**Background**

A supplier of drive units to builders of robot welding positioners needs a servo motor with a holding brake and a resolver. The builders bolt it to a reducer and plug it into an existing control cabinet. Their fitters have no means of setting a motor, so it must arrive tested and aligned. The need is 2,000 a year.

**Goals**

- Give 7.5 N m continuously at 3,000 rpm (2.4 kW), bolted to the reducer in still air of 40 °C, and 22 N m at peak.
- Hold at least 10 N m with the power off.
- Carry 600 N across the middle of the shaft end, and 200 N along the shaft either way.
- Turn smoothly at low speed, since the weld seam shows every ripple.
- Let the shaft seal be changed without opening the motor, and the resolver be reached with the motor on its reducer.

**Constraints**

- Reducer: a 130 mm register, 6 mm deep; four M10 threads on a 190 mm circle, at 45° to the upright; a hub for a 19 mm j6 shaft end, 35 mm long, with a 6 mm key and an M6 end thread. Gear oil reaches the motor's face.
- Cabinet: a drive with 260 V between lines and up to 25 A; 24 V ±10%, up to 1 A, for the brake; a board for a one-speed resolver at 7 V and 10 kHz; an input for winding thermistors.
- Cables: one for power and one for signals, with bayonet plugs of shell size 14 (MIL-DTL-26482), arriving from the reducer's side. Earth must make first and break last.
- Protection: IP54, in welding dust.
- Size: at most 290 mm long with the shaft end, 185 mm wide and 230 mm high.
- Mass: at most 18 kg.

## Design

**What the shaft end asks of the motor**

1. **Load cases.** The bearings sit 20.5 and 181 mm behind the shaft shoulder. With 600 N at 17.5 mm in front of it, the front one carries 600 × 198.5 / 160.5 = 742 N, about 760 N with its share of the rotor. A 6205, rated near 14 kN, then lasts (14,000 / 760)³ million turns, or about 35,000 h at 3,000 rpm, by fatigue alone; the life of its grease at this heat has yet to be worked out. The shaft is weakest at the output keyway. On the 15.5 mm circle left beside it, 22 N m gives 30 MPa of shear and the side load 16 MPa of bending, 54 MPa combined. Tripled for the keyway's notch, that is 162 MPa, against an endurance of some 250 MPa for C45.

**A body that lets four bolts past**

2. **Hexagon, not square or round.** The M10 bolts come from behind, 67 mm from the axis both ways. A square body wide enough for the 142 mm joint seat would cover them. A hexagon 156 across flats passes each bolt centre at 13.8 mm, which leaves 3.8 mm beside a 20 mm washer, and its corners take the tie screws outside the seals. A round body with the same gap could be 162 mm across. That leaves 10 mm outside the seat, or 2 mm of wall on each side of an M6 thread.

3. **Aluminium housing.** It holds about 1.37 dm³ of metal: 3.7 kg in 6063-T6. In cast iron it would be 9.9 kg and bring the motor to about 22.6 kg, over the limit. An extrusion gives the outline, the top land and five ribs in the bore. Boring from both ends leaves the ribs as five short bosses for the bearing carrier.

4. **Terminal box on top.** On a side it would make the motor about 207 mm wide, against 185 allowed.

**Torque from 260 V**

5. **Six poles, 18 slots.** At 0.85 T in the gap, a pole carries 2/π × 0.85 × 38.75 × 78 mm² = 1.64 mWb. With 114 turns a phase the winding gives 4.44 × 150 Hz × 114 × 1.64 mWb × 0.96 × √3 = 207 V at full speed, and √3 × 207 / 314 = 1.14 N m/A cold. Hot magnets bring that to about 1.04, so 22 N m takes about 21 A. Four poles would put half as much flux again through the yoke, about 2.1 T at the stator pin's notch, where six give 1.4.

6. **Electrical steel.** The field alternates at 150 Hz, so the sheets are M400-50A, 0.5 mm thick. A 0.35 mm grade would lose less, but needs 223 sheets a stack where this needs 156.

7. **Rotor in three packs.** Eighteen magnets lie between ribs on the sheets, under a glass band. With one slot to each pole and phase, straight magnets would pull at every slot. Each pack therefore takes the shaft key in another of its three keyways, which staggers the rows by 6.7°, a third of a slot pitch. This costs the 4% of voltage counted above. At full speed a 19 g magnet pulls outward with 0.019 × 314² × 0.0335 = 63 N.

**Keeping steel tight in hot aluminium**

8. **Shrink fit.** Aluminium outgrows steel by about 0.16 mm on 130 mm at 130 °C. The stack is 0.165 to 0.315 mm tight, so the loosest pair only just grips there. A pin clocks the stack and six stakes keep it on its shoulder.

**Which end of the shaft may move**

9. **Rear bearing fixed, front one floating.** A wave spring alone gives 70 N, less than the 200 N along the shaft. The 6204 is clamped between the carrier's shoulder and the back of the brake. Fixing the front bearing would slide the resolver rotor about 0.2 mm in its stator when hot.

10. **Brake between winding and carrier.** Six springs of 82 N press two faces at a mean radius of 35 mm. With friction of 0.35 they hold 2 × 0.35 × 492 × 0.035 = 12 N m.

11. **Frameless resolver.** It sits in the carrier's hub. Its key lines up with the rotor's, so its stator needs only a small turn to read zero.

**Heat**

12. **No fan.** Copper at 150 °C loses 3 × 7.5² × 0.77 Ω = 130 W; iron, friction and brake bring the sum to about 210 to 235 W. A rear fan and cowl of some 50 mm would make the motor 313 mm long and draw in dust. The reducer has to take part of the heat.

**Oil, dust and leads**

13. **Seals.** The lip seal goes in from outside. O-rings seal both housing spigots, a foam frame the box and flat gaskets the receptacles. Screw holes are blind or lie outside the seals.

14. **Leads.** Phase and thermistor leads rise through a slot behind the winding. Brake and resolver leads use a second one in the open rear end. All end in keyed plugs on a terminal block. The earth pin stands 2 mm beyond the others. No lead crosses a moving joint.

**Making, at 2,000 a year**

- Housing: sawn from extrusion, bored, milled, painted.
- Front shield: A356, sand cast and turned. Rear cover and carrier: A356, gravity die cast and turned.
- Terminal box: A380, die cast with draft; feet and connector pad milled.
- Stator and rotor sheets: punched in progressive dies, 312,000 of each a year.
- Shaft: C45, turned, seal track hardened, seats ground. Balance rings: turned brass.
- Slot liners and caps: aramid paper, 0.25 and 0.5 mm thick, cut and folded. PET would cost less, but is good for about 130 °C, and the winding reaches an estimated 145 to 159. Grommets: moulded silicone. Box gasket: die-cut foam.
- Bought: bearings, seals, brake, resolver, magnets, wire, tapes, thermistors, receptacles, terminal block, plugs, keys, dowels, fasteners and warning signs.

**Assembly and service**

1. Bond the stack, line and wind it, tape the end turns, impregnate.
2. Heat the housing to 160 °C, drop the stator in, stake it and lead its plugs out.
3. Screw on the front shield with its spring and O-ring.
4. Fix rear bearing and brake to the carrier on the bench.
5. Press rings and packs on the shaft; glue, band and magnetise the magnets; balance.
6. Add the brake hub, front bearing and carrier; guide the rotor in from the rear, held at both ends against the magnets' pull.
7. Fit the seal and resolver, align with 5 A in the winding, clamp, close the cover.
8. Fit the terminal block and the motor's plugs, plug in the bench-wired box, screw it down, stick a warning sign on each side of the housing and test.

For service, the seal comes out forwards once the output key is off. Four screws open the rear cover.

**Check against the brief**

- 7.5 N m continuous: to be tested. In free air the winding is estimated at 145 to 159 °C and the thermistors trip at 155, so this rating depends on the reducer as a heat sink. The buyer has yet to say what heat it takes; if too little, the stack must be longer.
- 22 N m peak: to be tested. It needs an estimated 250 of the 260 V at full speed; the drive is limited to 21.5 A, which gives 22.4 N m. If saturation eats that margin, the limit must rise.
- Holding torque: 12 N m calculated, to be proved on each motor. At 21.6 V and a gap worn to 0.3 mm, the coil pulls an estimated 560 N against 492 N of springs, so the instructions call for a yearly check of wear: with the motor cold, and the positioner's load propped because nothing else then holds it, the brake's voltage is raised slowly from zero until the brake clicks open. At 20 °C instead of 140 the coil draws 1.47 times the current, and a brake worn that far releases at about 21.6 × √(492 / 560) / 1.47 = 13.8 V. If it needs more, the motor goes back for a new brake.
- Shaft loads: met, 162 of some 250 MPa at the keyway; the clamped rear bearing, with a static rating near 6.5 kN, takes the 200 N.
- Smooth running: to be tested.
- Seal and resolver access, delivery aligned: met, as the seal's seat opens forwards, the resolver lies behind four rear screws, and steps 7 and 8 align and test each motor.
- Reducer and cabinet interfaces: met, with a 5 mm spigot for the 6 mm register, four 11 mm holes on the 190 mm circle, a 19 × 35 mm shaft end, and 0.92 A for the brake at 26.4 V, of 1 A allowed. Cables: size 14 shells face the reducer and earth leads by 2 mm, but the buyer has yet to confirm the pin layout. The flange has no seal of its own towards the reducer, so the instructions tell the fitters to coat that joint with sealing compound against the gear oil.
- IP54: to be tested.
- Size: met, 263 × 165 × 208 mm of 290 × 185 × 230.
- Mass: 16.4 kg estimated, to be weighed.
- Volume: the processes above suit 2,000 a year.
- Other weak spots: the loosest stator fit lets go about 10 K above the housing's expected 120 °C, so the stack's rim needs closer limits than ±0.055 mm. The shaft's tail turns 1 mm from the rear cover's cast floor; the tolerances between them must be added up before release.
- Burns: a housing at 120 °C burns a hand at a touch, so it has a hot-surface warning sign, 50 mm wide, on each side, where the cables don't hide it. The instructions tell the builders to keep the motor out of reach.

design.py (build123d, millimetres) builds the pieces and their assembly, and ends with product, the parts list, where each made piece names the folder of its shop programs. Its other words: bodies: what moves as one, the first standing still; joins: how the copies of a body hold; joints: a tree, each at 0 in the pose drawn; after: joints that move first; flexible: thin and springy; stops: copies that meet at the end of a range; springs: their two ends; cables: drawn only; order: each copy with the way it comes from, and how far; show: about six seconds of the product at work; stands: false if it is held, hung or bolted down; mounted: what a wall, door or bench holds; set: formed after fitting; part_of: the larger machine; in_place: wound, tied or threaded where it sits; carries: the load of its use; yearly: how many are made in a year; spec: the ratings, loads, sizes and flows of such a product; drives: what moves each axis; tolerances: datums, sizes and fits that matter, by piece. Part 1 of 3:

FILE: design.py
"""Robot servo motor: six poles, 7.5 N m at 3,000 rpm, with holding brake and resolver."""
from math import cos, radians, sin, tan

from build123d import *


# Round pieces have the shaft along their z, with y up. A station (_Z) is measured
# along the shaft from the flange face; stations inside the motor are negative.

# Holes and fits
CLEARANCE = {3: 3.4, 4: 4.5, 5: 5.5, 6: 6.6}
PITCH = {3: 0.5, 4: 0.7, 5: 0.8, 6: 1}
FINE_PITCH = {10: 0.75, 20: 1}
DRILL_POINT = 140
LEAD_IN = 0.5
SPIGOT_PLAY, SLIP_PLAY, BEARING_PLAY = 0.06, 0.03, 0.01
BEARING_GRIP, KEY_GRIP, ROTOR_GRIP, RING_GRIP = 0.01, 0.02, 0.06, 0.08
STATOR_GRIP = 0.24  # shrink fit: the loosest pair, 0.165, still grips at 130 C
STATOR_BAND, ROTOR_BAND = 0.055, 0.035  # plus or minus, on the punched rim of the stator and bore of the rotor
JOURNAL_K5, FRONT_SEAT_H6, REAR_SEAT_H7 = (0.002, 0.011), (0, 0.019), (0, 0.025)  # ISO 286, on the bearings' sizes
SHAFT_J6, SPIGOT_J6 = (-0.004, 0.009), (-0.011, 0.014)  # ISO 286
DOWEL_D, DOWEL_L, DOWEL_DEPTH, DOWEL_GRIP, DOWEL_HOLE_D = 3, 10, 6, 0.02, 3.2

# Body outline: a hexagon with a land on top and a foot below
FLANGE = 165
AXIS_H = FLANGE / 2
BODY_AF, BODY_CORNER_R = 156, 9
LAND_W, LAND_H, LAND_EDGE_R = 78, 79, 1
LEDGE_W, LEDGE_H, LEDGE_R = 82, 68, 0.6

# Front shield
FLANGE_T, FLANGE_CORNER_D = 15, 211
NECK_Z, NECK_FOOT_H, NECK_FILLET, RELIEF_R = -30, 81.5, 2, 15.5
# The pattern is the reducer maker's own: the body would cover an IEC circle of 165, and one of 215 lies outside the corners
MOUNT_PCD, MOUNT_HOLE_D, MOUNT_SPOT_D, MOUNT_SPOT_DEPTH = 190, 11, 22, 1.5  # for four M10 bolts with ISO 7089 washers
SPIGOT_D, SPIGOT_H = 130, 5  # j6
SPIGOT_BORE, FLOOR_D, FLOOR_Z = 114, 104, -2  # the floor is turned back, clear of a hub on the shaft's shoulder
WEB_T, SHIELD_ROOM_D, SHIELD_HUB_D, SHIELD_HUB_Z = 9, 128, 66, -29
WEB_Z = FLOOR_Z - WEB_T
RIBS, RIB_T, RIB_H = 6, 7, 3
TIE_SPAN, TIE_SINK_D, TIE_SINK, TIE_THREAD = (132, 84), 11, 7, 14.5
SAND_STOCK, SAND_DRAFT, POCKET_DRAFT, CAST_R = 2.5, 1, 2, 3

# Joints of the housing with shield and cover
SEAT_D, SEAT_L, INNER_SPIGOT_L = 142, 7.5, 7
SEAT_STRETCH = 0.1  # the stator's shrink fit opens the front seat, which is bored so much smaller
ORING_BORE, ORING_CORD, GROOVE_D, GROOVE_W, GROOVE_AT = 138, 2, 139, 2.8, 3.5
END_DOWEL_AT = (72, -32)

# Housing
HOUSING_L = 176
HOUSING_END_Z = NECK_Z - HOUSING_L
HOUSING_BORE = 125
BOSS_W, BOSS_L, BOSS_FILLET = 9, 10, 4  # five bosses in the bore take the carrier's screws and dowel
PLATE_HOLE_Z, PLATE_HOLE_SPAN, PLATE_HOLE_D, PLATE_HOLE_DEPTH = -45.5, 68, 3, 5
LEAD_SLOTS = [(-7, -156, 42, HOUSING_BORE), (9, -190, 32, SEAT_D)]  # across, station, length, bore below
LEAD_SLOT_W, GROMMET_T, GROMMET_FLANGE, GROMMET_LIP = 10, 1, 1.5, 0.8
BOX_THREAD, BLOCK_THREAD, EARTH_THREAD = 10.5, 7.5, 8.5

# Rear cover
COVER_L, COVER_D, COVER_STUB_L = 18, 154, 5
COVER_BEVEL_L, COVER_BEVEL = 3.5, 15
COVER_SPAN, COVER_THREAD = (122, 95), 14
COVER_WALL, COVER_ROOM_D = 3.5, 132
PRY_PCD, PRY_ANGLE, PRY_D, PRY_DEPTH = 161, 51, 12, 1.5  # two notches to lever the cover off its O-ring
DIE_STOCK, DIE_DRAFT = 1.5, 2

# Stator
STATOR_D, STATOR_BORE, SHEET_T, SHEETS = 130, 74, 0.5, 156
CORE_Z, CORE_L = -40, SHEETS * SHEET_T
CORE_MIDDLE_Z, CORE_END_Z = CORE_Z - CORE_L / 2, CORE_Z - CORE_L
SLOTS, TOOTH_W, SLOT_MOUTH_W, SLOT_TOP_R, SLOT_ROUND_AT = 18, 6.8, 2.6, 38.6, 49
SLOT_FLARE = 180 / SLOTS
SLOT_ROUND_R = SLOT_ROUND_AT * sin(radians(SLOT_FLARE)) - TOOTH_W / 2
# The shrink fit carries torque and heat; a pin along the seam clocks the stack, and stakes secure it on its shoulder
STATOR_PIN_D, STATOR_PIN_L, STATOR_PIN_AT = 6, 20, (0, -STATOR_D / 2)
STAKES, STAKE_ANGLE, STAKE_ARC, STAKE_BITE, STAKE_H = 6, 10, 7, 1, 1.2
LINER_T, LINER_CUFF = 0.25, 2
WEDGE_T, WEDGE_R, WEDGE_LEG = 0.5, 0.3, 4.5  # a U-shaped cap, whose legs lap the liner by 4
LINER_TOP_R, LINER_L = SLOT_TOP_R + LINER_T, CORE_L + 2 * LINER_CUFF
TURNS, WIRE_D = 38, 1.25  # copper fills 41% of the lined slot
COILS, FIRST_COIL_ANGLE, COIL_CUFF = 9, 60, 2.4
BUNDLE_D, BUNDLE_BEND_R = 10, 5.4  # holds the turns, 1.35 over the enamel, at a random packing of 0.7
END_TURN = [(49, -30, 8), (55, -17, 8), (55, -5, 17.5), (44, 30, 17.5)]  # radius, angle, height over the core
TAPE_T, TAPE_END, RESIN_T = 0.25, 4, 0.02  # the tape ends so far along the top run
THERMISTOR_D, THERMISTOR_L, THERMISTOR_COILS = 4, 7, (-2, -1, 0)  # one on each phase

# Rotor
POLES, MAGNET_ROWS, MAGNET_T, MAGNET_EDGE_T, MAGNET_ARC = 6, 3, 4, 1.6, 54
MAGNET_L = 25.8
MAGNET_STAGGER = 360 / SLOTS / MAGNET_ROWS
ROTOR_CORE_D, ROTOR_BORE, ROTOR_D = 63, 32, 72
ROTOR_HOLE_PCD, ROTOR_HOLE_D = 46, 6
PACK_SHEETS = SHEETS // MAGNET_ROWS  # a bonded pack under each row of magnets, stacked to 26 +0.5
MAGNET_RIB_H, MAGNET_PLAY = 1, 0.1
NOTCH_PLAY, PUNCH_R, ROTOR_KEYWAY_DEPTH = 0.1, 0.4, 2.3
RING_D, RING_T = 70, 5
REAR_RING_Z = CORE_END_Z - RING_T

# Bearings and seal
FRONT_BEARING, FRONT_BEARING_Z = (25, 33.6, 52, 15), -28  # 6205: bore, inner ring, outside, width
REAR_BEARING, REAR_BEARING_Z = (20, 28.6, 47, 14), -188  # 6204
BALLS, BALL_D, RACE_DEPTH = 9, 7.94, 1.2
SEAL_BORE, SEAL_D, SEAL_W, SEAL_STOP_T, SEAL_STOP_D = 24, 35, 7, 1.5, 27  # DIN 3760
WAVE_BORE, WAVE_D, WAVE_T, WAVE_H, WAVES = 42, 51, 0.5, 2.3, 3
BEARING_NUT = (20, 26, 32, 6, 4)  # DIN 981 KM4: thread, face, outside, thickness, width of the slots
TAB_WASHER_T, TAB_SLOT_DEPTH = 1, 1.7  # DIN 5406 MB
REAR_SHOULDER_Z, RING_SHOULDER_D = REAR_BEARING_Z + REAR_BEARING[3], 41
BEARING_PROUD = 0.15  # even the narrowest 6204, 0.12 under, stands out of its seat, so that the back of the brake clamps its outer ring

# Bearing carrier
CARRIER_Z, CARRIER_RIM, CARRIER_T = REAR_SHOULDER_Z, 3, 9
CARRIER_HUB_D, CARRIER_L, NUT_ROOM_L = 57, 36, 22.5
CARRIER_PCD, CARRIER_DOWEL_ANGLE = 112, 270  # 15 inside the seat's wall, which leaves room for a chuck of 28 and for the driver
LEAD_HOLE_AT, LEAD_HOLE_D = (0, 57.5), 11  # passes the brake's plug

# Brake
# At 21.6 V and 140 C the coil gives 375 ampere-turns. On the inner pole of 1,100 mm2 they pull 830 N over the new gap
# and 560 N over a gap worn to 0.3, against 492 N of the springs.
BRAKE_D, BRAKE_BORE, BRAKE_BODY_L, BRAKE_GAP = 100, 36, 16, 0.2
ARMATURE_T, DISC_T, END_PLATE_T, END_PLATE_BORE = 5, 5.8, 3, 44
DISC_D, LINING_BORE = 80, 60
BRAKE_COIL_BORE, BRAKE_COIL_D, BRAKE_COIL_L, BRAKE_LEAD_AT, BOBBIN_T = 52, 76, 11, 12, 0.8
BRAKE_PCD, BRAKE_SCREW_ANGLE, BRAKE_THREAD, BRAKE_DOWEL_ANGLE = 89, 75, 10, 180
PILLAR_D, PILLAR_PIN_D, PILLAR_PIN_L, PILLAR_ANGLE = 7, 4, 10, 15
SPRINGS, SPRING_PCD, SPRING_ANGLE, SPRING_D, SPRING_WIRE, SPRING_L = 6, 87, 45, 7, 1.2, 12
HUB_Z, HUB_L, HUB_BORE = -152, 16, 25
SPLINES, SPLINE_D, SPLINE_ROOT_D = 20, 40, 36
ARMATURE_Z = CARRIER_Z + BRAKE_BODY_L + BRAKE_GAP
DISC_Z = ARMATURE_Z + ARMATURE_T
END_PLATE_Z = DISC_Z + DISC_T
HUB_CIRCLIP, CIRCLIP_PLAY = (23.9, 1.2), 0.1  # DIN 471 25

# Resolver of size 15
RESOLVER_D, RESOLVER_L, RESOLVER_BORE, RESOLVER_ROTOR_D, RESOLVER_GAP = 37, 16, 12, 21, 0.4
RESOLVER_FLANGE_D, RESOLVER_FLANGE_T = 41, 2
RESOLVER_Z = CARRIER_Z - CARRIER_L - RESOLVER_FLANGE_T
CLAMP_PCD, CLAMP_ANGLE, CLAMP_D, CLAMP_T, CLAMP_THREAD = 48, 30, 10, 3.5, 8
CLAMP_HEEL_AT, CLAMP_RELIEF = 2.5, 0.4
SPACER_T, RESOLVER_NUT = 2, (10, 13.5, 18, 4, 3)  # DIN 981 KM0

# Shaft
SHAFT_D, SHAFT_L = 19, 35  # j6
SHAFT_THREAD, FRONT_CENTRE, REAR_CENTRE = 16, 6.5, 3.5  # DIN 332: end hole M6 and two centres
SHOULDER_D, COLLAR_D, COLLAR_L, PILOT_D = 31, 37, 4, 31.6
TAIL_D, TAIL_Z, UNDERCUT_W, UNDERCUT_DEPTH = RESOLVER_NUT[0], -219.5, 2, 0.8
OUTPUT_KEY, OUTPUT_KEY_Z, OUTPUT_KEY_FLOOR = (6, 6, 22), 19, 6  # DIN 6885 A
BRAKE_KEY, BRAKE_KEY_Z, BRAKE_KEY_FLOOR = (8, 7, 14), HUB_Z + HUB_L / 2, 8.5  # DIN 6885 A
# Keys in one line tie the resolver's angle to that of the magnets
ROTOR_KEY, ROTOR_KEY_FLOOR = (5, 5, 56), 13  # DIN 6885 A
RESOLVER_KEY, RESOLVER_KEY_Z, RESOLVER_KEY_FLOOR = (3, 3, 10), RESOLVER_Z + RESOLVER_L / 2, 4.2  # DIN 6885 A

# Terminal box: x along the shaft, z up, origin under the middle of its room
BOX_L, BOX_W, BOX_H, BOX_CORNER_R, BOX_EDGE_R = 65, 76, 45.5, 2.5, 1.5
GASKET_T, FOAM_T, GASKET_GAP = 1, 1.2, 0.8  # rubber is squeezed by a fifth, foam by a third
FOOT_EDGE = 4  # the box stands on feet round its screws, which set the squeeze
BOX_Z = HOUSING_END_Z + BOX_L / 2
BOX_DRAFT, BOX_INNER_DRAFT = 1, 1.5
BOX_WALL, BOX_FRONT_WALL, BOX_COLUMN, BOX_INNER_R = 3, 3.5, 12.5, 3
LIP_L, LIP_H = 16.5, 7 - GASKET_GAP
LIP_POCKET = (10, 50)
NOTCH_L, NOTCH_W, NOTCH_DEPTH, NOTCH_R = 11, 12, 4, 4
LIP_SCREWS, COLUMN_SCREW = [(44, -31), (44, 31)], (-27.5, 32)
PAD_W, PAD_H, PAD_T = 66, 41, 0.5  # a milled pad squares the drafted wall under the receptacles
BOX_STOCK, PAD_STOCK = 0.8, 1
LAND_TOP = AXIS_H + LAND_H

# Receptacles: bayonet shell size 14 with a square flange, as in MIL-DTL-26482
SOCKET_SPAN, SOCKET_H = 33, 26 - GASKET_GAP
SOCKET_FLANGE, SOCKET_FLANGE_T, SOCKET_HOLES = 28.5, 2, 23
SHELL_D, SHELL_BORE, SHELL_L, SHELL_GRIP = 22.2, 20.2, 12.5, 0.08
SOCKET_BACK_D, SOCKET_BACK_L, SOCKET_PANEL_D = 21, 12, 22
INSERT_D, INSERT_FACE, POWER_PIN_D, SIGNAL_PIN_D = 18, 6, 2.4, 1.6
PIN_TIP, EARTH_PIN_TIP, EARTH_STRAP_T = 11.5, 13.5, 1  # the earth pin makes first and breaks last
SOCKET_THREAD, SOCKET_RIB_H, SOCKET_RIB_EDGE = 6, 4.5, 3  # ribs behind the wall keep the screw holes blind

# Terminal block and plugs
BLOCK_Z, BLOCK_L, BLOCK_W, BLOCK_H = -173, 14, 52, 15
BLOCK_SCREW_SPAN, BLOCK_EAR_T, TERMINAL_H = 59, 4, 6
PHASE_POLES, EARTH_POLE, BRAKE_POLES = [-22.5, -17.5, -12.5], -7.5, [-3.5, -0.5]
SIGNAL_POLES = [5.25 + 2.5 * k for k in range(8)]  # pairs: thermistors, excitation, sine, cosine
TOP_PLUG_T, SIDE_PLUG_T, PLUG_H, PLUG_NOSE, PLUG_WIRE_H = 10, 7, 14, 5, 7
PLUGS = {  # face of the block, middle, width, ways
    "Power": ("top", -12, 27, 6), "Signal": ("top", 14, 22, 8), "Stator": ("front", -17.5, 16, 3),
    "Thermistor": ("front", 6.5, 7, 2), "Brake": ("rear", -2, 7, 2), "Resolver": ("rear", 16.5, 16, 6)}
LATCH_AT, LATCH_W, LATCH_BARB = 3, 3, 0.45
EARTH_AT, LUG_T, LUG_L, EARTH_WASHER = (-193, -29), 0.8, 14, (4.3, 9, 0.5)

# Hot-surface signs, one on each side of the housing, since cables hide the top land
SIGN_W, SIGN_T, SIGN_R = 50, 0.2, 2


# ---------------------------------------------------------------- shared sketches

STANDING = (Align.CENTER, Align.CENTER, Align.MIN)
HANGING = (Align.CENTER, Align.CENTER, Align.MAX)


def polar(radius, angle, z=0):
    return Vector(radius * cos(radians(angle)), radius * sin(radians(angle)), z)


def bolt_circle(diameter, count, start):
    return [tuple(polar(diameter / 2, start + 360 / count * k))[:2] for k in range(count)]


def four_corners(width, height):
    return [(sx * width / 2, sy * height / 2) for sx, sy in ((1, 1), (-1, 1), (-1, -1), (1, -1))]


TIE_SCREWS = four_corners(*TIE_SPAN)
COVER_SCREWS = four_corners(*COVER_SPAN)
PRY_NOTCHES = bolt_circle(PRY_PCD, 2, PRY_ANGLE)
SOCKET_SCREWS = four_corners(SOCKET_HOLES, SOCKET_HOLES)
MOUNT_HOLES = bolt_circle(MOUNT_PCD, 4, 45)
CARRIER_SCREWS = bolt_circle(CARRIER_PCD, 4, 45)
CARRIER_DOWEL_AT = bolt_circle(CARRIER_PCD, 1, CARRIER_DOWEL_ANGLE)[0]
BRAKE_DOWEL_AT = bolt_circle(BRAKE_PCD, 1, BRAKE_DOWEL_ANGLE)[0]
BRAKE_SCREWS = bolt_circle(BRAKE_PCD, 3, BRAKE_SCREW_ANGLE)
PILLARS = bolt_circle(BRAKE_PCD, 3, PILLAR_ANGLE)
SPRING_POCKETS = bolt_circle(SPRING_PCD, SPRINGS, SPRING_ANGLE)
CLAMP_SCREWS = bolt_circle(CLAMP_PCD, 3, CLAMP_ANGLE)

# Holes in the top land, as (station, across)
PLATE_HOLES = [(PLATE_HOLE_Z, side * PLATE_HOLE_SPAN / 2) for side in (-1, 1)]
BOX_HOLES = [(BOX_Z + x, y) for x, y in (*LIP_SCREWS, COLUMN_SCREW)]
BLOCK_HOLES = [(BLOCK_Z, side * BLOCK_SCREW_SPAN / 2) for side in (-1, 1)]


def chamfered(corners):
    """A turned contour as (radius, z) points, from corners (diameter, z) or (diameter, z, chamfer)."""
    spots = [Vector(corner[0] / 2, corner[1]) for corner in corners]
    points = []
    for k, corner in enumerate(corners):
        if len(corner) == 2:
            points.append(spots[k])
        else:
            points += [spots[k] + (spots[j] - spots[k]).normalized() * corner[2] for j in (k - 1, (k + 1) % len(spots))]
    return [(point.X, point.Y) for point in points]


def half_section(corners):
    """The half section of a turned shape, to be revolved about z."""
    with BuildSketch(Plane.XZ) as section:
        Polygon(*chamfered(corners), align=None)
    return section.sketch


def ring_section(bore, outside, length, edge=0):
    corners = [(bore, 0), (outside, 0), (outside, length), (bore, length)]
    return half_section([(*corner, edge) for corner in corners] if edge else corners)


def rounded_outline(corners, plane=Plane.XY):
    """A polygon from corners (x, y, radius)."""
    with BuildSketch(plane) as outline:
        Polygon(*[corner[:2] for corner in corners], align=None)
        for x, y, radius in corners:
            if radius:
                fillet(outline.vertices().sort_by_distance((x, y, 0))[0], radius)
    return outline.sketch


def drafted(outline, z, length, angle):
    """A prism on an outline that lies at height z; it narrows by the draft angle as it goes."""
    base = Plane.XY.offset(z)
    with BuildPart() as prism:
        with BuildSketch(base):
            add(outline)
        extrude(amount=length)
        draft(prism.faces().filter_by(Plane.XY, reverse=True), base, angle if length > 0 else -angle)
    return prism.part


def circles(builder, *places):
    """The edges nearest to each (radius, z)."""
    return [builder.edges().sort_by_distance((0, radius, z))[0] for radius, z in places]


def drilled(diameter, depth):
    """A blind hole with the drill's point, from z = 0 down."""
    point = diameter / 2 / tan(radians(DRILL_POINT / 2))
    with BuildPart() as hole:
        revolve(half_section([(0, 0), (0, -depth - point), (diameter, -depth), (diameter, 0)]))
    return hole.part


def core_depth(size, thread):
    return thread + 2.5 * PITCH[size]


def tapped(size, thread):
    """A blind tapped hole, from z = 0 down."""
    with BuildPart() as hole:
        add(drilled(size - PITCH[size], core_depth(size, thread)))
        Cylinder(size / 2, thread, align=HANGING)
    return hole.part


def hexagon_height(across):
    """Height of the hexagon's sloping face at a distance from the middle."""
    return (BODY_AF / 2 - across * sin(radians(30))) / cos(radians(30))


def all_round(quarter, foot_h):
    """The upper right corners of the body, ending at the land, mirrored into a whole outline with its foot."""
    lower = [*quarter[:-1], (LAND_W / 2, foot_h, LAND_EDGE_R)]
    right = [(x, -y, r) for x, y, r in reversed(lower)] + quarter
    return right + [(-x, y, r) for x, y, r in reversed(right)]


LOBE = (BODY_AF / 2, hexagon_height(BODY_AF / 2), BODY_CORNER_R)
BODY_CORNERS = all_round([
    LOBE, (LEDGE_W / 2, hexagon_height(LEDGE_W / 2), LEDGE_R), (LEDGE_W / 2, LEDGE_H, LEDGE_R),
    (LAND_W / 2, LEDGE_H, LAND_EDGE_R), (LAND_W / 2, LAND_H, LAND_EDGE_R)], AXIS_H)
NECK_CORNERS = all_round([LOBE, (LAND_W / 2, hexagon_height(LAND_W / 2), CAST_R + 1), (LAND_W / 2, LAND_H, CAST_R)], NECK_FOOT_H)


def sealed_spigot(face_z, way):
    """Contour of a spigot with its O-ring groove, from its tip to the joint face."""
    diameter = SEAT_D - SPIGOT_PLAY
    far, near = (face_z + way * (GROOVE_AT + side * GROOVE_W / 2) for side in (1, -1))
    return [(diameter, face_z + way * INNER_SPIGOT_L, LEAD_IN), (diameter, far), (GROOVE_D, far),
            (GROOVE_D, near), (diameter, near), (diameter, face_z)]


# ---------------------------------------------------------------- housing

SEAT_LEAD_D, SEAT_LEAD_L = SEAT_D + 1.2, 1.5  # O-ring lead-in of about 20 degrees
CARRIER_SHOULDER = CARRIER_Z + CARRIER_RIM - NECK_Z
BOSS_FRONT, BOSS_TIP_D = CARRIER_SHOULDER + BOSS_L, CARRIER_PCD - BOSS_W
BORED_SEAT_D = SEAT_D - SEAT_STRETCH
HOUSING_REAR_BORE = [
    (SEAT_LEAD_D, -HOUSING_L), (SEAT_D, SEAT_LEAD_L - HOUSING_L), (SEAT_D, CARRIER_SHOULDER), (BOSS_TIP_D, CARRIER_SHOULDER)]


def housing_front_bore(seat_d):
    """Contour of the shield's seat and the stator's seat, as far as the carrier's bosses."""
    return [(SEAT_LEAD_D, 0), (seat_d, -SEAT_LEAD_L), (seat_d, -SEAT_L), (STATOR_D, -SEAT_L, LEAD_IN),
            (STATOR_D, CORE_END_Z - NECK_Z), (HOUSING_BORE, CORE_END_Z - NECK_Z), (HOUSING_BORE, BOSS_FRONT), (BOSS_TIP_D, BOSS_FRONT)]


def extruded_bore():
    """The bore of the profile. Its five ribs are bored away from both ends, and what stays of them are the carrier's bosses."""
    with BuildSketch() as bore:
        Circle(HOUSING_BORE / 2)
        for spot in (*CARRIER_SCREWS, CARRIER_DOWEL_AT):
            root = Vector(spot) * HOUSING_BORE / CARRIER_PCD
            SlotCenterPoint(root, spot, BOSS_W, mode=Mode.SUBTRACT)
            fillet(bore.vertices().sort_by_distance(root)[:2], BOSS_FILLET)
    return bore.sketch


def housing_blank(seat_d):
    """The machined extrusion before it is staked; z = 0 is its front face."""
    land = Plane((0, LAND_H, -NECK_Z), x_dir=(0, 0, 1), z_dir=(0, 1, 0))
    dowel_hole = drilled(DOWEL_D - DOWEL_GRIP, DOWEL_DEPTH + 2)
    with BuildPart() as housing:
        extrude(rounded_outline(BODY_CORNERS), -HOUSING_L)
        extrude(extruded_bore(), -HOUSING_L, mode=Mode.SUBTRACT)
        revolve(half_section([(0, 0), *housing_front_bore(seat_d), (0, BOSS_FRONT)]), mode=Mode.SUBTRACT)
        revolve(half_section([(0, -HOUSING_L), *HOUSING_REAR_BORE, (0, CARRIER_SHOULDER)]), mode=Mode.SUBTRACT)
        with Locations(*[(x, y, CARRIER_SHOULDER) for x, y in CARRIER_SCREWS]):
            Cylinder(4 / 2, BOSS_L, align=STANDING, mode=Mode.SUBTRACT)  # M4, through
        with BuildSketch(land):
            for across, station, length, _ in LEAD_SLOTS:
                with Locations((station, across)):
                    SlotOverall(length, LEAD_SLOT_W, rotation=90)
        extrude(amount=-LAND_H / 2, mode=Mode.SUBTRACT)
        with Locations(STATOR_PIN_AT):
            Cylinder(STATOR_PIN_D / 2, SEAT_L + STATOR_PIN_L, align=HANGING, mode=Mode.SUBTRACT)
        for spots, hole in ((PLATE_HOLES, drilled(PLATE_HOLE_D, PLATE_HOLE_DEPTH)), (BOX_HOLES, tapped(4, BOX_THREAD)),
                            (BLOCK_HOLES, tapped(3, BLOCK_THREAD)), ([EARTH_AT], tapped(4, EARTH_THREAD))):
            with Locations(land), Locations(*spots):
                add(hole, mode=Mode.SUBTRACT)
        for spots, hole in ((TIE_SCREWS, tapped(6, TIE_THREAD)), ([END_DOWEL_AT], dowel_hole)):
            with Locations(*spots):
                add(hole, mode=Mode.SUBTRACT)
        for z, spots, hole in ((-HOUSING_L, COVER_SCREWS, tapped(5, COVER_THREAD)), (-HOUSING_L, [END_DOWEL_AT], dowel_hole),
                               (CARRIER_SHOULDER, [CARRIER_DOWEL_AT], dowel_hole)):
            with Locations(*[(x, y, z) for x, y in spots]):
                add(hole, rotation=(180, 0, 0), mode=Mode.SUBTRACT)
    return housing.part


def make_housing():
    """The stator has stretched the front seat to size, and a punch shears the edge of the bore down onto its front sheet."""
    stack, inner, outer = CORE_Z - NECK_Z, STATOR_D - 2 * STAKE_BITE, STATOR_D + 2 * STAKE_BITE
    with BuildPart() as lug:
        revolve(ring_section(inner, outer, STAKE_H), revolution_arc=STAKE_ARC)
    with BuildPart() as dent:
        revolve(ring_section(inner, outer, SEAT_L), revolution_arc=STAKE_ARC)
    with BuildPart() as housing:
        add(housing_blank(SEAT_D))
        with Locations((0, 0, stack + STAKE_H)), PolarLocations(0, STAKES, STAKE_ANGLE):
            add(dent.part, mode=Mode.SUBTRACT)
        with Locations((0, 0, stack)), PolarLocations(0, STAKES, STAKE_ANGLE):
            add(lug.part)
    return housing.part


def grommet(across, station, length, bore):
    """It lines a lead slot: its flange lies on the land, z = 0, and its lip springs out in the bore."""
    bore_line = Location((0, -across, -LAND_H), (0, 90, 0))

    def outline(beyond):
        with BuildSketch() as sketch:
            SlotOverall(length + 2 * beyond, LEAD_SLOT_W + 2 * beyond, rotation=90)
        return sketch.sketch

    with BuildPart() as sleeve:
        extrude(outline(GROMMET_LIP), -LAND_H / 2)
        with Locations(bore_line):
            Cylinder(bore / 2, 2 * LEAD_SLOT_W, mode=Mode.INTERSECT)
        extrude(outline(0), -LAND_H / 2)
        with Locations(bore_line):
            Cylinder(bore / 2 - 1.5 * GROMMET_T, 2 * LEAD_SLOT_W, mode=Mode.SUBTRACT)
        extrude(outline(GROMMET_FLANGE), GROMMET_T)
        extrude(outline(-GROMMET_T), LAND_H / 2, both=True, mode=Mode.SUBTRACT)
    return sleeve.part


def make_motor_grommet():
    return grommet(*LEAD_SLOTS[0])


def make_signal_grommet():
    return grommet(*LEAD_SLOTS[1])


# ---------------------------------------------------------------- front shield

SHIELD_END_Z = NECK_Z - INNER_SPIGOT_L
SHIELD_CORED_D = SEAL_STOP_D - 2 * SAND_STOCK
SHIELD_BORE = [
    (SHIELD_HUB_D + 2, SHIELD_HUB_Z), (FRONT_BEARING[2] + BEARING_PLAY, SHIELD_HUB_Z, 2 * LEAD_IN),
    (FRONT_BEARING[2] + BEARING_PLAY, WEB_Z), (SEAL_STOP_D, WEB_Z), (SEAL_STOP_D, 1)]
SEAL_Z = WEB_Z + SEAL_STOP_T
SEAL_SEAT = [  # the seal is changed from outside
    (FLOOR_D, 0), (FLOOR_D, FLOOR_Z), (SEAL_D + 2 * LEAD_IN, FLOOR_Z), (SEAL_D, FLOOR_Z - 2 * LEAD_IN), (SEAL_D, SEAL_Z)]


def front_shield_casting():
    """The sand casting with its machining stock; it parts at the flange face, z = 0."""
    stock, lean = SAND_STOCK, tan(radians(POCKET_DRAFT))
    back, hub_end, nose = SHIELD_END_Z - stock, SHIELD_HUB_Z - stock, SPIGOT_H + stock
    room_r, hub_r, seat_r = SHIELD_ROOM_D / 2, SHIELD_HUB_D / 2, FRONT_BEARING[2] / 2 - stock
    with BuildSketch() as neck:
        add(rounded_outline(NECK_CORNERS))
        with Locations(*MOUNT_HOLES):
            Circle(RELIEF_R, mode=Mode.SUBTRACT)
        fillet([corner for x, y in MOUNT_HOLES for corner in neck.vertices().sort_by_distance((x, y, 0))[:2]], CAST_R)
    with BuildSketch() as flange:
        Rectangle(FLANGE, FLANGE)
        Circle(FLANGE_CORNER_D / 2, mode=Mode.INTERSECT)
        fillet(flange.vertices(), CAST_R)
    with BuildPart() as rib:
        flank = [(RIB_T, WEB_Z + 1, 0), (RIB_T, WEB_Z, 0), (RIB_T / 2, WEB_Z, CAST_R), (RIB_T / 2 - 1, WEB_Z - RIB_H, 1)]
        section = flank + [(-y, z, r) for y, z, r in reversed(flank)]
        extrude(rounded_outline(section, Plane.YZ.offset(hub_r - 2)), room_r - hub_r + 4, dir=(1, 0, 0))
    with BuildPart() as casting:
        # Flange plate and neck, with a relief for each mounting bolt
        with BuildSketch():
            Circle(FLANGE_CORNER_D / 2 + stock)
        extrude(amount=-FLANGE_T)
        add(drafted(neck.sketch, NECK_Z - stock, stock - NECK_Z - FLANGE_T / 2, -SAND_DRAFT))
        flange_back = casting.faces().filter_by(Plane.XY).sort_by(Axis.Z)[1]
        fillet(flange_back.inner_wires()[0].edges(), NECK_FILLET)
        add(drafted(flange.sketch, 0, back, SAND_DRAFT), mode=Mode.INTERSECT)
        add(drafted(flange.sketch, 0, stock, POCKET_DRAFT))
        # Mounting spigot and housing spigot
        revolve(half_section([(SPIGOT_BORE - 4, 0), (SPIGOT_D + 2 * stock + 1, 0), (SPIGOT_D + 2 * stock, nose), (SPIGOT_BORE - 4, nose)]))
        revolve(rounded_outline([(0, 0, 0), (SPIGOT_BORE / 2, 0, CAST_R), (SPIGOT_BORE / 2 + 1, nose, 0), (0, nose, 0)], Plane.XZ),
                mode=Mode.SUBTRACT)
        revolve(half_section([(0, back), (SEAT_D + 2 * stock, back), (SEAT_D + 2 * stock + 1, NECK_Z), (0, NECK_Z)]))
        fillet(circles(casting, (SPIGOT_D / 2 + stock, stock), (SEAT_D / 2 + stock, NECK_Z - stock)), NECK_FILLET)
        # Room for the end turns round the bearing hub
        revolve(rounded_outline([
            (0, back, 0), (room_r, back, 0), (room_r + (back - WEB_Z) * lean, WEB_Z, CAST_R),
            (hub_r - (hub_end - WEB_Z) * lean, WEB_Z, CAST_R), (hub_r, hub_end, 0), (seat_r, hub_end, 0),
            (seat_r - 1, WEB_Z - stock, CAST_R), (SHIELD_CORED_D / 2 + 0.5, WEB_Z - stock, 0),
            (SHIELD_CORED_D / 2, 0, 0), (0, 0, 0)], Plane.XZ), mode=Mode.SUBTRACT)
        with PolarLocations(0, RIBS, 180 / RIBS):
            add(rib.part)
    return casting.part


def make_front_shield():
    """z = 0 is the flange face."""
    outside, past = FLANGE_CORNER_D + 10, 2 * SAND_STOCK
    dowel_hole = drilled(DOWEL_HOLE_D, DOWEL_DEPTH)
    with BuildPart() as shield:
        add(front_shield_casting())
        revolve(half_section([(0, SPIGOT_H), (SPIGOT_D, SPIGOT_H, LEAD_IN), (SPIGOT_D, 0), (outside, 0),
                              (outside, SPIGOT_H + past), (0, SPIGOT_H + past)]), mode=Mode.SUBTRACT)
        revolve(half_section([(0, SHIELD_END_Z), *sealed_spigot(NECK_Z, -1), (outside, NECK_Z),
                              (outside, SHIELD_END_Z - past), (0, SHIELD_END_Z - past)]), mode=Mode.SUBTRACT)
        revolve(half_section([(0, SHIELD_HUB_Z - past), (SHIELD_BORE[0][0], SHIELD_HUB_Z - past), *SHIELD_BORE, (0, 1)]),
                mode=Mode.SUBTRACT)
        revolve(half_section([(0, 0), *SEAL_SEAT, (0, SEAL_Z)]), mode=Mode.SUBTRACT)
        with Locations(*[Location((x, y, -FLANGE_T), (180, 0, 0)) for x, y in MOUNT_HOLES]):
            CounterBoreHole(MOUNT_HOLE_D / 2, MOUNT_SPOT_D / 2, MOUNT_SPOT_DEPTH)
        with Locations(*TIE_SCREWS):
            CounterBoreHole(CLEARANCE[6] / 2, TIE_SINK_D / 2, TIE_SINK)
        with Locations((*END_DOWEL_AT, NECK_Z)):
            add(dowel_hole, rotation=(180, 0, 0), mode=Mode.SUBTRACT)
    return shield.part


# ---------------------------------------------------------------- rear cover

def rear_cover_casting():
    """The gravity die casting with its machining stock; it parts at z = DIE_STOCK."""
    parting = Plane.XY.offset(DIE_STOCK)
    side_l, tip, floor = COVER_L + DIE_STOCK - COVER_BEVEL_L, INNER_SPIGOT_L + DIE_STOCK, COVER_WALL - COVER_L
    lean = tan(radians(DIE_DRAFT))
    with BuildPart() as disc:
        with BuildSketch(parting):
            Circle(COVER_D / 2)
        extrude(amount=-side_l, taper=DIE_DRAFT)
        extrude(disc.faces().sort_by(Axis.Z)[0], COVER_BEVEL_L, taper=COVER_BEVEL)
    with BuildPart() as casting:
        # Side lobes that follow the hexagon
        with BuildSketch(parting) as hexagon:
            RegularPolygon(BODY_AF / 2, 6, major_radius=False, rotation=30)
            fillet(hexagon.vertices(), BODY_CORNER_R)
        extrude(amount=-side_l, taper=DIE_DRAFT)
        extrude(casting.faces().sort_by(Axis.Z)[0], COVER_BEVEL_L, taper=COVER_BEVEL)
        with BuildSketch(parting):
            Rectangle(LAND_W - 2, 2 * BODY_AF)
        extrude(amount=-2 * COVER_L, taper=-DIE_DRAFT, mode=Mode.SUBTRACT)
        add(disc.part)
        # Stubs that carry on the land, the foot and their ledges
        with BuildSketch(parting):
            with Locations((0, (LAND_H - AXIS_H) / 2)):
                RectangleRounded(LAND_W, LAND_H + AXIS_H, LAND_EDGE_R)
        extrude(amount=-COVER_STUB_L - DIE_STOCK, taper=DIE_DRAFT)
        with BuildSketch(parting):
            RectangleRounded(LEDGE_W, 2 * LEDGE_H, LEDGE_R)
        extrude(amount=-COVER_STUB_L - DIE_STOCK, taper=DIE_DRAFT)
        # Spigot and resolver room
        with BuildSketch(parting):
            Circle(SEAT_D / 2 + DIE_STOCK)
        extrude(amount=INNER_SPIGOT_L, taper=DIE_DRAFT)
        fillet(circles(casting, (SEAT_D / 2 + DIE_STOCK, DIE_STOCK)), NECK_FILLET)
        revolve(rounded_outline([(0, floor, 0), (COVER_ROOM_D / 2 - (tip - floor) * lean, floor, CAST_R),
                                 (COVER_ROOM_D / 2, tip, 0), (0, tip, 0)], Plane.XZ), mode=Mode.SUBTRACT)
    return casting.part


def make_rear_cover():
    """z = 0 is the joint face."""
    outside, past = FLANGE_CORNER_D, 2 * INNER_SPIGOT_L
    dowel_hole = drilled(DOWEL_HOLE_D, DOWEL_DEPTH)
    with BuildPart() as cover:
        add(rear_cover_casting())
        revolve(half_section([(0, INNER_SPIGOT_L), *sealed_spigot(0, 1), (outside, 0), (outside, past), (0, past)]), mode=Mode.SUBTRACT)
        with Locations(*COVER_SCREWS):
            Hole(CLEARANCE[5] / 2)
        with Locations(END_DOWEL_AT):
            add(dowel_hole, mode=Mode.SUBTRACT)
        with Locations(*PRY_NOTCHES):
            Hole(PRY_D / 2, PRY_DEPTH)
    return cover.part


# ---------------------------------------------------------------- rear bearing

CARRIER_D = SEAT_D - SPIGOT_PLAY
BEARING_FLOOR = REAR_BEARING_Z - CARRIER_Z
CARRIER_BORE = [
    (BRAKE_D + SPIGOT_PLAY, CARRIER_RIM, LEAD_IN), (BRAKE_D + SPIGOT_PLAY, -BEARING_PROUD),
    (REAR_BEARING[2] + BEARING_PLAY, -BEARING_PROUD, LEAD_IN), (REAR_BEARING[2] + BEARING_PLAY, BEARING_FLOOR),
    (RING_SHOULDER_D, BEARING_FLOOR), (RING_SHOULDER_D, -NUT_ROOM_L), (RESOLVER_D, -NUT_ROOM_L)]
CARRIER_BACK = [
    (RESOLVER_D, -CARRIER_L, LEAD_IN), (CARRIER_HUB_D, -CARRIER_L, LEAD_IN), (CARRIER_HUB_D, -CARRIER_T, LEAD_IN),
    (CARRIER_D, -CARRIER_T, LEAD_IN), (CARRIER_D, CARRIER_RIM, LEAD_IN)]


def bearing_carrier_casting():
    """The gravity die casting, with stock all over; it parts at its front face."""
    front, back, end = CARRIER_RIM + DIE_STOCK, -CARRIER_T - DIE_STOCK, -CARRIER_L - DIE_STOCK
    rim_r, hub_r = SEAT_D / 2 + DIE_STOCK, CARRIER_HUB_D / 2 + DIE_STOCK
    seat_r, hole_r, step = REAR_BEARING[2] / 2 - DIE_STOCK, RESOLVER_D / 2 - DIE_STOCK, BEARING_FLOOR + DIE_STOCK
    lean = tan(radians(DIE_DRAFT))
    with BuildPart() as casting:
        revolve(rounded_outline([
            (hole_r - (step - end) * lean, end, 0), (hub_r, end, 0), (hub_r + (back - end) * lean, back, CAST_R),
            (rim_r, back, 0), (rim_r + (front - back) * lean, front, 0), (seat_r, front, 0),
            (seat_r - (front - step) * lean, step, 2), (hole_r, step, 0)], Plane.XZ))
    return casting.part


def make_bearing_carrier():
    """z = 0 is the back of the brake, which its rim centres and a dowel clocks."""
    clamp_hole = tapped(3, CLAMP_THREAD)
    with BuildPart() as carrier:
        revolve(half_section(CARRIER_BORE + CARRIER_BACK))
        with Locations(*CARRIER_SCREWS):
            Hole(CLEARANCE[4] / 2)
        with Locations(*BRAKE_SCREWS):
            Hole(CLEARANCE[5] / 2)
        with Locations(CARRIER_DOWEL_AT):
            Hole(DOWEL_HOLE_D / 2)
        with Locations(BRAKE_DOWEL_AT):
            Hole((DOWEL_D - DOWEL_GRIP) / 2)
        with Locations(LEAD_HOLE_AT):
            Hole(LEAD_HOLE_D / 2)
        with Locations(*[(x, y, -CARRIER_L) for x, y in CLAMP_SCREWS]):
            add(clamp_hole, rotation=(180, 0, 0), mode=Mode.SUBTRACT)
    return carrier.part


# ---------------------------------------------------------------- shaft and rotor

COLLAR_Z = CORE_Z + RING_T
SEAL_TRACK_Z = FRONT_BEARING_Z + FRONT_BEARING[3] + 1
PILOT_Z = REAR_RING_Z - 5  # the seat runs on, so that the rear ring is pressed home on packs of any height
NUT_Z = REAR_BEARING_Z - TAB_WASHER_T
NUT_THREAD_Z = REAR_BEARING_Z + 0.5  # it runs out under the bearing's corner, so that the tab washer sits on the full diameter
RESOLVER_SHOULDER_Z = RESOLVER_Z + RESOLVER_L
TAIL_WASHER_Z = RESOLVER_Z - SPACER_T
TAIL_THREAD_Z = TAIL_WASHER_Z + 0.5
FRONT_JOURNAL_D, REAR_JOURNAL_D = FRONT_BEARING[0] + BEARING_GRIP, REAR_BEARING[0] + BEARING_GRIP
CORE_SEAT_D, HUB_SEAT_D, RESOLVER_SEAT_D = ROTOR_BORE + RING_GRIP, HUB_BORE - SLIP_PLAY, RESOLVER_BORE - SLIP_PLAY

# Each half of the shaft from its end to the collar
SHAFT_FRONT = [
    (0, SHAFT_L), (SHAFT_D, SHAFT_L, 1), (SHAFT_D, 0), (SEAL_BORE - 1, 0), (SEAL_BORE, -1.5), (SEAL_BORE, SEAL_TRACK_Z),
    (FRONT_JOURNAL_D, SEAL_TRACK_Z - LEAD_IN), (FRONT_JOURNAL_D, FRONT_BEARING_Z), (SHOULDER_D, FRONT_BEARING_Z),
    (SHOULDER_D, COLLAR_Z + COLLAR_L), (COLLAR_D, COLLAR_Z + COLLAR_L, LEAD_IN), (COLLAR_D, COLLAR_Z)]
SHAFT_REAR = [
    (0, TAIL_Z), (TAIL_D, TAIL_Z, UNDERCUT_DEPTH), (TAIL_D, TAIL_THREAD_Z + UNDERCUT_W),
    (RESOLVER_SEAT_D, TAIL_THREAD_Z + UNDERCUT_W, LEAD_IN), (RESOLVER_SEAT_D, RESOLVER_SHOULDER_Z),
    (REAR_BEARING[0], RESOLVER_SHOULDER_Z, UNDERCUT_DEPTH), (REAR_BEARING[0], NUT_Z), (REAR_JOURNAL_D, NUT_Z + 1),
    (REAR_JOURNAL_D, REAR_SHOULDER_Z), (HUB_SEAT_D, REAR_SHOULDER_Z, 0.3), (HUB_SEAT_D, HUB_Z + HUB_L),
    (PILOT_D, HUB_Z + HUB_L, LEAD_IN), (PILOT_D, PILOT_Z - 1), (CORE_SEAT_D, PILOT_Z), (CORE_SEAT_D, COLLAR_Z)]
SHAFT_GROOVES = [  # floor diameter, rear wall, width
    (TAIL_D - 2 * UNDERCUT_DEPTH, TAIL_THREAD_Z, UNDERCUT_W),
    (HUB_CIRCLIP[0], HUB_Z - HUB_CIRCLIP[1] - CIRCLIP_PLAY, HUB_CIRCLIP[1] + CIRCLIP_PLAY)]
KEYWAYS = [  # width, floor over the axis, rear end, front end
    *[(width - KEY_GRIP, floor, z - length / 2, z + length / 2) for (width, _, length), z, floor in (
        (OUTPUT_KEY, OUTPUT_KEY_Z, OUTPUT_KEY_FLOOR), (ROTOR_KEY, CORE_MIDDLE_Z, ROTOR_KEY_FLOOR),
        (BRAKE_KEY, BRAKE_KEY_Z, BRAKE_KEY_FLOOR), (RESOLVER_KEY, RESOLVER_KEY_Z, RESOLVER_KEY_FLOOR))],
    *[(width, thread / 2 - TAB_SLOT_DEPTH, end - width, washer + width / 2 + 0.5)
      for (thread, *_, width), end, washer in ((BEARING_NUT, RESOLVER_SHOULDER_Z, REAR_BEARING_Z), (RESOLVER_NUT, TAIL_Z, TAIL_WASHER_Z))]]


def make_shaft():
    """z = 0 is the shoulder of the shaft end, level with the flange face. The seal's track is hardened, then ground."""
    end_hole = tapped(6, SHAFT_THREAD)
    with BuildPart() as shaft:
        revolve(half_section(SHAFT_REAR + SHAFT_FRONT[::-1]))
        for floor, z, width in SHAFT_GROOVES:
            revolve(half_section([(floor, z), (COLLAR_D, z), (COLLAR_D, z + width), (floor, z + width)]), mode=Mode.SUBTRACT)
        for width, floor, rear, front in KEYWAYS:
            with BuildSketch(Plane((0, floor, (rear + front) / 2), x_dir=(0, 0, 1), z_dir=(0, 1, 0))):
                SlotOverall(front - rear, width)
            extrude(amount=COLLAR_D, mode=Mode.SUBTRACT)
        with Locations((0, 0, SHAFT_L)):
            add(end_hole, mode=Mode.SUBTRACT)
        for end, depth in ((SHAFT_L, -FRONT_CENTRE), (TAIL_Z, REAR_CENTRE)):
            revolve(half_section([(0, end), (2 * abs(depth) * tan(radians(30)), end), (0, end + depth)]), mode=Mode.SUBTRACT)
    return shaft.part


def row_angle(row):
    return (row - (MAGNET_ROWS - 1) / 2) * MAGNET_STAGGER


def pack_angle(row):
    return row_angle(row) + 360 / MAGNET_ROWS * row


def make_rotor_sheet():
    """Ribs on the rim place the magnets. Each pack takes the key in another of the three keyways, which staggers the rows."""
    rib_w = ROTOR_CORE_D * sin(radians(180 / POLES - MAGNET_ARC / 2)) - 2 * MAGNET_PLAY
    with BuildPart() as sheet:
        with BuildSketch():
            Circle(ROTOR_CORE_D / 2)
            with PolarLocations(ROTOR_CORE_D / 2, POLES, 180 / POLES):
                RectangleRounded(2 * MAGNET_RIB_H, rib_w, PUNCH_R)
            Circle((CORE_SEAT_D - ROTOR_GRIP) / 2, mode=Mode.SUBTRACT)
            for row in range(MAGNET_ROWS):
                with PolarLocations(ROTOR_BORE / 2, 1, 90 - pack_angle(row)):
                    RectangleRounded(2 * ROTOR_KEYWAY_DEPTH, ROTOR_KEY[0] + NOTCH_PLAY, PUNCH_R, mode=Mode.SUBTRACT)
            with PolarLocations(ROTOR_HOLE_PCD / 2, POLES):
                Circle(ROTOR_HOLE_D / 2, mode=Mode.SUBTRACT)
        extrude(amount=SHEET_T)
    return sheet.part


def make_balance_ring():
    with BuildPart() as ring:
        revolve(ring_section(ROTOR_BORE, RING_D, RING_T, LEAD_IN))
    return ring.part


def magnet_outline():
    """A loaf, thinner at its edges for a sine-shaped field."""
    seat, half = ROTOR_CORE_D / 2, MAGNET_ARC / 2
    with BuildSketch() as outline:
        with BuildLine():
            crown = ThreePointArc(polar(seat + MAGNET_EDGE_T, -half), polar(seat + MAGNET_T, 0), polar(seat + MAGNET_EDGE_T, half))
            sole = ThreePointArc(polar(seat, half), polar(seat, 0), polar(seat, -half))
            Line(crown @ 1, sole @ 0)
            Line(sole @ 1, crown @ 0)
        make_face()
    return outline.sketch


def make_magnet():
    with BuildPart() as magnet:
        extrude(magnet_outline(), MAGNET_L)
    return magnet.part


def make_rotor_band():
    """Glass tape and resin, bedded on the magnets and turned round."""
    magnet, row_l = magnet_outline(), CORE_L / MAGNET_ROWS
    with BuildPart() as band:
        revolve(ring_section(ROTOR_CORE_D + 2 * MAGNET_EDGE_T + 1, ROTOR_D, CORE_L))
        for row in range(MAGNET_ROWS):
            with BuildSketch(Plane.XY.offset(row * row_l)):
                with PolarLocations(0, POLES, row_angle(row)):
                    add(magnet)
            extrude(amount=row_l, mode=Mode.SUBTRACT)
    return band.part

# ---------------------------------------------------------------- stator

def slot_outline(inset, top):
    """A round-bottomed slot along +x between parallel-sided teeth, from radius top outward."""
    radius = SLOT_ROUND_R - inset
    flank = Vector(SLOT_ROUND_AT, 0) + polar(radius, 90 + SLOT_FLARE)
    half = flank.Y - (flank.X - top) * tan(radians(SLOT_FLARE))
    with BuildSketch() as outline:
        with BuildLine():
            Polyline((flank.X, flank.Y), (top, half), (top, -half), (flank.X, -flank.Y))
            ThreePointArc((flank.X, -flank.Y), (SLOT_ROUND_AT + radius, 0), (flank.X, flank.Y))
        make_face()
    return outline.sketch


def stator_slot():
    """The slot with its mouth, which runs on into the bore."""
    with BuildSketch() as slot:
        add(slot_outline(0, SLOT_TOP_R))
        with Locations((SLOT_TOP_R, 0)):
            Rectangle(2 * SLOT_MOUTH_W, SLOT_MOUTH_W)
    return slot.sketch


def make_stator_sheet():
    slot = stator_slot()
    with BuildPart() as sheet:
        with BuildSketch():
            Circle((STATOR_D + STATOR_GRIP) / 2)
            Circle(STATOR_BORE / 2, mode=Mode.SUBTRACT)
            with PolarLocations(0, SLOTS, SLOT_FLARE):
                add(slot, mode=Mode.SUBTRACT)
            with Locations(STATOR_PIN_AT):
                Circle((STATOR_PIN_D + NOTCH_PLAY) / 2, mode=Mode.SUBTRACT)
        extrude(amount=SHEET_T)
    return sheet.part


def make_slot_liner():
    with BuildPart() as liner:
        with BuildSketch():
            add(slot_outline(0, LINER_TOP_R))
            add(slot_outline(LINER_T, SLOT_TOP_R), mode=Mode.SUBTRACT)
        extrude(amount=LINER_L)
    return liner.part


def wedge_corner(depth):
    """Where the cap's back meets its leg, at a depth under its outer face."""
    x = SLOT_TOP_R + depth
    return Vector(x, (x * sin(radians(SLOT_FLARE)) - TOOTH_W / 2 - LINER_T - depth) / cos(radians(SLOT_FLARE)))


def wedge_outline():
    outer, inner = wedge_corner(0), wedge_corner(WEDGE_T)
    tip = outer + polar(WEDGE_LEG, SLOT_FLARE)
    leg = [(outer, WEDGE_R + WEDGE_T), (tip, 0), (tip + polar(WEDGE_T, SLOT_FLARE - 90), 0), (inner, WEDGE_R)]
    return rounded_outline([(spot.X, -spot.Y, r) for spot, r in leg] + [(spot.X, spot.Y, r) for spot, r in reversed(leg)])


def make_slot_wedge():
    """Its back lies under the tooth tips and its legs inside the liner, so that insulation shuts the coil in all round."""
    with BuildPart() as wedge:
        extrude(wedge_outline(), LINER_L, dir=(0, 0, 1))
    return wedge.part


REAR_TURN = [polar(radius, angle, -height) for radius, angle, height in END_TURN]
COIL_FEET = [Vector(point.X, point.Y, -COIL_CUFF) for point in (REAR_TURN[0], REAR_TURN[-1])]
CREST = REAR_TURN[2:]  # the top run
CREST_WAY = (CREST[1] - CREST[0]).normalized()


def make_coil():
    """Each end turn passes behind one neighbour and over the other. z = 0 is the core's rear face."""
    # The turns are one bundle
    with BuildSketch() as side:
        add(slot_outline(LINER_T, SLOT_TOP_R + WEDGE_T + WEDGE_R))
        add(wedge_outline(), mode=Mode.SUBTRACT)
    with BuildPart() as coil:
        with BuildLine() as path:
            FilletPolyline(COIL_FEET[0], *REAR_TURN, COIL_FEET[1], radius=BUNDLE_BEND_R)
        with BuildSketch(Plane(COIL_FEET[0])):
            Circle(BUNDLE_D / 2)
        sweep(path=path.line)
        mirror(about=Plane.XY.offset(CORE_L / 2))
        with BuildSketch(Plane.XY.offset(-COIL_CUFF)):
            for _, angle, _ in (END_TURN[0], END_TURN[-1]):
                add(side.sketch, rotation=angle)
        extrude(amount=CORE_L + 2 * COIL_CUFF)
    return coil.part


def make_rear_phase_tape():
    """It wraps an end turn's low run, which takes part in every crossing of two phases and lies next to core and housing."""
    with BuildPart() as tape:
        with BuildLine() as path:
            FilletPolyline(COIL_FEET[0], *REAR_TURN[:3], CREST[0] + CREST_WAY * TAPE_END, radius=BUNDLE_BEND_R)
        with BuildSketch(Plane(COIL_FEET[0])):
            Circle(BUNDLE_D / 2 + RESIN_T + TAPE_T)
            Circle(BUNDLE_D / 2 + RESIN_T, mode=Mode.SUBTRACT)
        sweep(path=path.line)
    return tape.part


def make_front_phase_tape():
    rear = make_rear_phase_tape()
    with BuildPart() as tape:
        mirror(rear, about=Plane.XY.offset(CORE_L / 2))
    return tape.part


def make_thermistor():
    """A sleeved bead bedded against an end turn, whose middle line is z."""
    with BuildPart() as bead:
        with BuildSketch():
            with Locations((BUNDLE_D / 2 + 0.5, 0)):
                Circle(THERMISTOR_D / 2)
            Circle(BUNDLE_D / 2 + RESIN_T, mode=Mode.SUBTRACT)
        extrude(amount=THERMISTOR_L / 2, both=True)
    return bead.part


# ---------------------------------------------------------------- terminal box

PAD_X = BOX_L / 2 + PAD_T
SOCKETS = [(side * SOCKET_SPAN / 2, SOCKET_H) for side in (-1, 1)]


def box_room_outline():
    """The room inside, less the column of the rear screw and the ribs behind the receptacles' screws."""
    rear, front, side = BOX_WALL - BOX_L / 2, BOX_L / 2 - BOX_FRONT_WALL, BOX_W / 2 - BOX_WALL
    column_x, column_y = BOX_COLUMN - BOX_L / 2, BOX_W / 2 - BOX_COLUMN - 1
    rib, bay = front - SOCKET_RIB_H, SOCKET_HOLES / 2 - SOCKET_RIB_EDGE
    bays = [corner for y, _ in SOCKETS
            for corner in ((rib, y - bay, 1), (front, y - bay, BOX_INNER_R), (front, y + bay, BOX_INNER_R), (rib, y + bay, 1))]
    corners = [(rib, side), (column_x, side), (column_x, column_y), (rear, column_y), (rear, -side), (rib, -side)]
    return rounded_outline(bays + [(x, y, BOX_INNER_R) for x, y in corners])


def box_feet(beyond=0):
    """The front of the lip and the corner of the rear screw, where the box stands on the housing."""
    edge = FOOT_EDGE + beyond
    with BuildSketch() as feet:
        with Locations((LIP_SCREWS[0][0] - edge, 0)):
            Rectangle(LIP_L, 2 * BOX_W, align=(Align.MIN, Align.CENTER))
        with Locations((COLUMN_SCREW[0] + edge, COLUMN_SCREW[1] - edge)):
            Rectangle(BOX_COLUMN, BOX_COLUMN, align=(Align.MAX, Align.MIN))
    return feet.sketch


def terminal_box_casting():
    """The die casting, with stock under its rim and feet and on the connector pad; it parts level with the finished feet."""
    parting, height = Plane.XY.offset(-GASKET_GAP), BOX_H + GASKET_GAP
    feet = box_feet()
    with BuildPart() as room:
        add(drafted(box_room_outline(), -GASKET_GAP, height - BOX_WALL, BOX_INNER_DRAFT))
        fillet(room.edges().group_by(Axis.Z)[-1], BOX_EDGE_R)
    with BuildPart() as casting:
        with BuildSketch(parting):
            RectangleRounded(BOX_L, BOX_W, BOX_CORNER_R)
        extrude(amount=height, taper=BOX_DRAFT)
        # Notch for the rear screw's head; the top edge is blended round it
        with BuildSketch(Plane.XY.offset(BOX_H - NOTCH_DEPTH)):
            with Locations((-BOX_L / 2, BOX_W / 2)):
                RectangleRounded(2 * NOTCH_L, 2 * NOTCH_W, NOTCH_R)
        extrude(amount=2 * NOTCH_DEPTH, taper=-3 * BOX_DRAFT, mode=Mode.SUBTRACT)
        fillet(casting.edges().group_by(Axis.Z)[-1], BOX_EDGE_R)
        # Front lip and connector pad
        with BuildSketch(parting):
            with Locations((BOX_L / 2, 0)):
                RectangleRounded(2 * LIP_L, BOX_W - 0.5, BOX_CORNER_R)
        extrude(amount=LIP_H + GASKET_GAP, taper=2 * BOX_DRAFT)
        with BuildSketch(parting):
            with Locations((PAD_X + PAD_STOCK, 0)):
                Rectangle(BOX_FRONT_WALL, PAD_W, align=(Align.MAX, Align.CENTER))
        extrude(amount=PAD_H + GASKET_GAP, taper=BOX_DRAFT)
        add(room.part, mode=Mode.SUBTRACT)
        with BuildSketch(parting):
            with Locations(((BOX_L + LIP_L) / 2, 0)):
                RectangleRounded(*LIP_POCKET, BOX_INNER_R)
        extrude(amount=LIP_H + GASKET_GAP - BOX_WALL, taper=10 * BOX_INNER_DRAFT, mode=Mode.SUBTRACT)
        fillet(casting.edges(Select.LAST).group_by(Axis.Z)[-1], 1)
        # Cored hole of the rear screw
        with Locations((*COLUMN_SCREW, -GASKET_GAP)):
            Cone(CLEARANCE[4] / 2 + 0.6, CLEARANCE[4] / 2, height - NOTCH_DEPTH, align=STANDING, mode=Mode.SUBTRACT)
        # Stock under the feet
        with BuildSketch(parting):
            project(casting.faces().sort_by(Axis.Z)[0])
            add(feet, mode=Mode.INTERSECT)
        extrude(amount=BOX_STOCK, dir=(0, 0, -1))
    return casting.part


def make_terminal_box():
    pad, feet, screw_hole = Plane.YZ.offset(PAD_X), box_feet(), tapped(3, SOCKET_THREAD)
    with BuildPart() as box:
        add(terminal_box_casting())
        split(bisect_by=Plane.XY.offset(-GASKET_GAP))
        with BuildSketch():
            Rectangle(BOX_L + 2 * LIP_L, BOX_W + 1)
            add(feet, mode=Mode.SUBTRACT)
        extrude(amount=-GASKET_GAP, mode=Mode.SUBTRACT)
        with BuildSketch(pad):
            with Locations((0, LIP_H)):
                Rectangle(BOX_W, BOX_H, align=(Align.CENTER, Align.MIN))
        extrude(amount=LIP_L, mode=Mode.SUBTRACT)
        with Locations(pad), Locations(*SOCKETS):
            Cylinder(SOCKET_PANEL_D / 2, SOCKET_BACK_L, align=HANGING, mode=Mode.SUBTRACT)
            with Locations(*SOCKET_SCREWS):
                add(screw_hole, mode=Mode.SUBTRACT)
        with Locations(*LIP_SCREWS):
            Hole(CLEARANCE[4] / 2)
    return box.part


def make_box_gasket():
    """A self-adhesive frame; all three screws stand outside it."""
    window, feet = box_room_outline(), box_feet(0.3)
    with BuildPart() as gasket:
        with BuildSketch():
            with Locations((BOX_WALL / 2, 0)):
                RectangleRounded(BOX_L + BOX_WALL + 0.5, BOX_W, BOX_CORNER_R)
            add([window, feet], mode=Mode.SUBTRACT)
        extrude(amount=FOAM_T)
    return gasket.part


# ---------------------------------------------------------------- brake, bought as a unit

def brake_lead_way(z):
    with BuildSketch(Plane((0, (BRAKE_COIL_BORE + BRAKE_COIL_D) / 4, z), x_dir=(1, 0, 0), z_dir=(0, 1, 0))) as way:
        SlotOverall(9, 4)
    return way.sketch
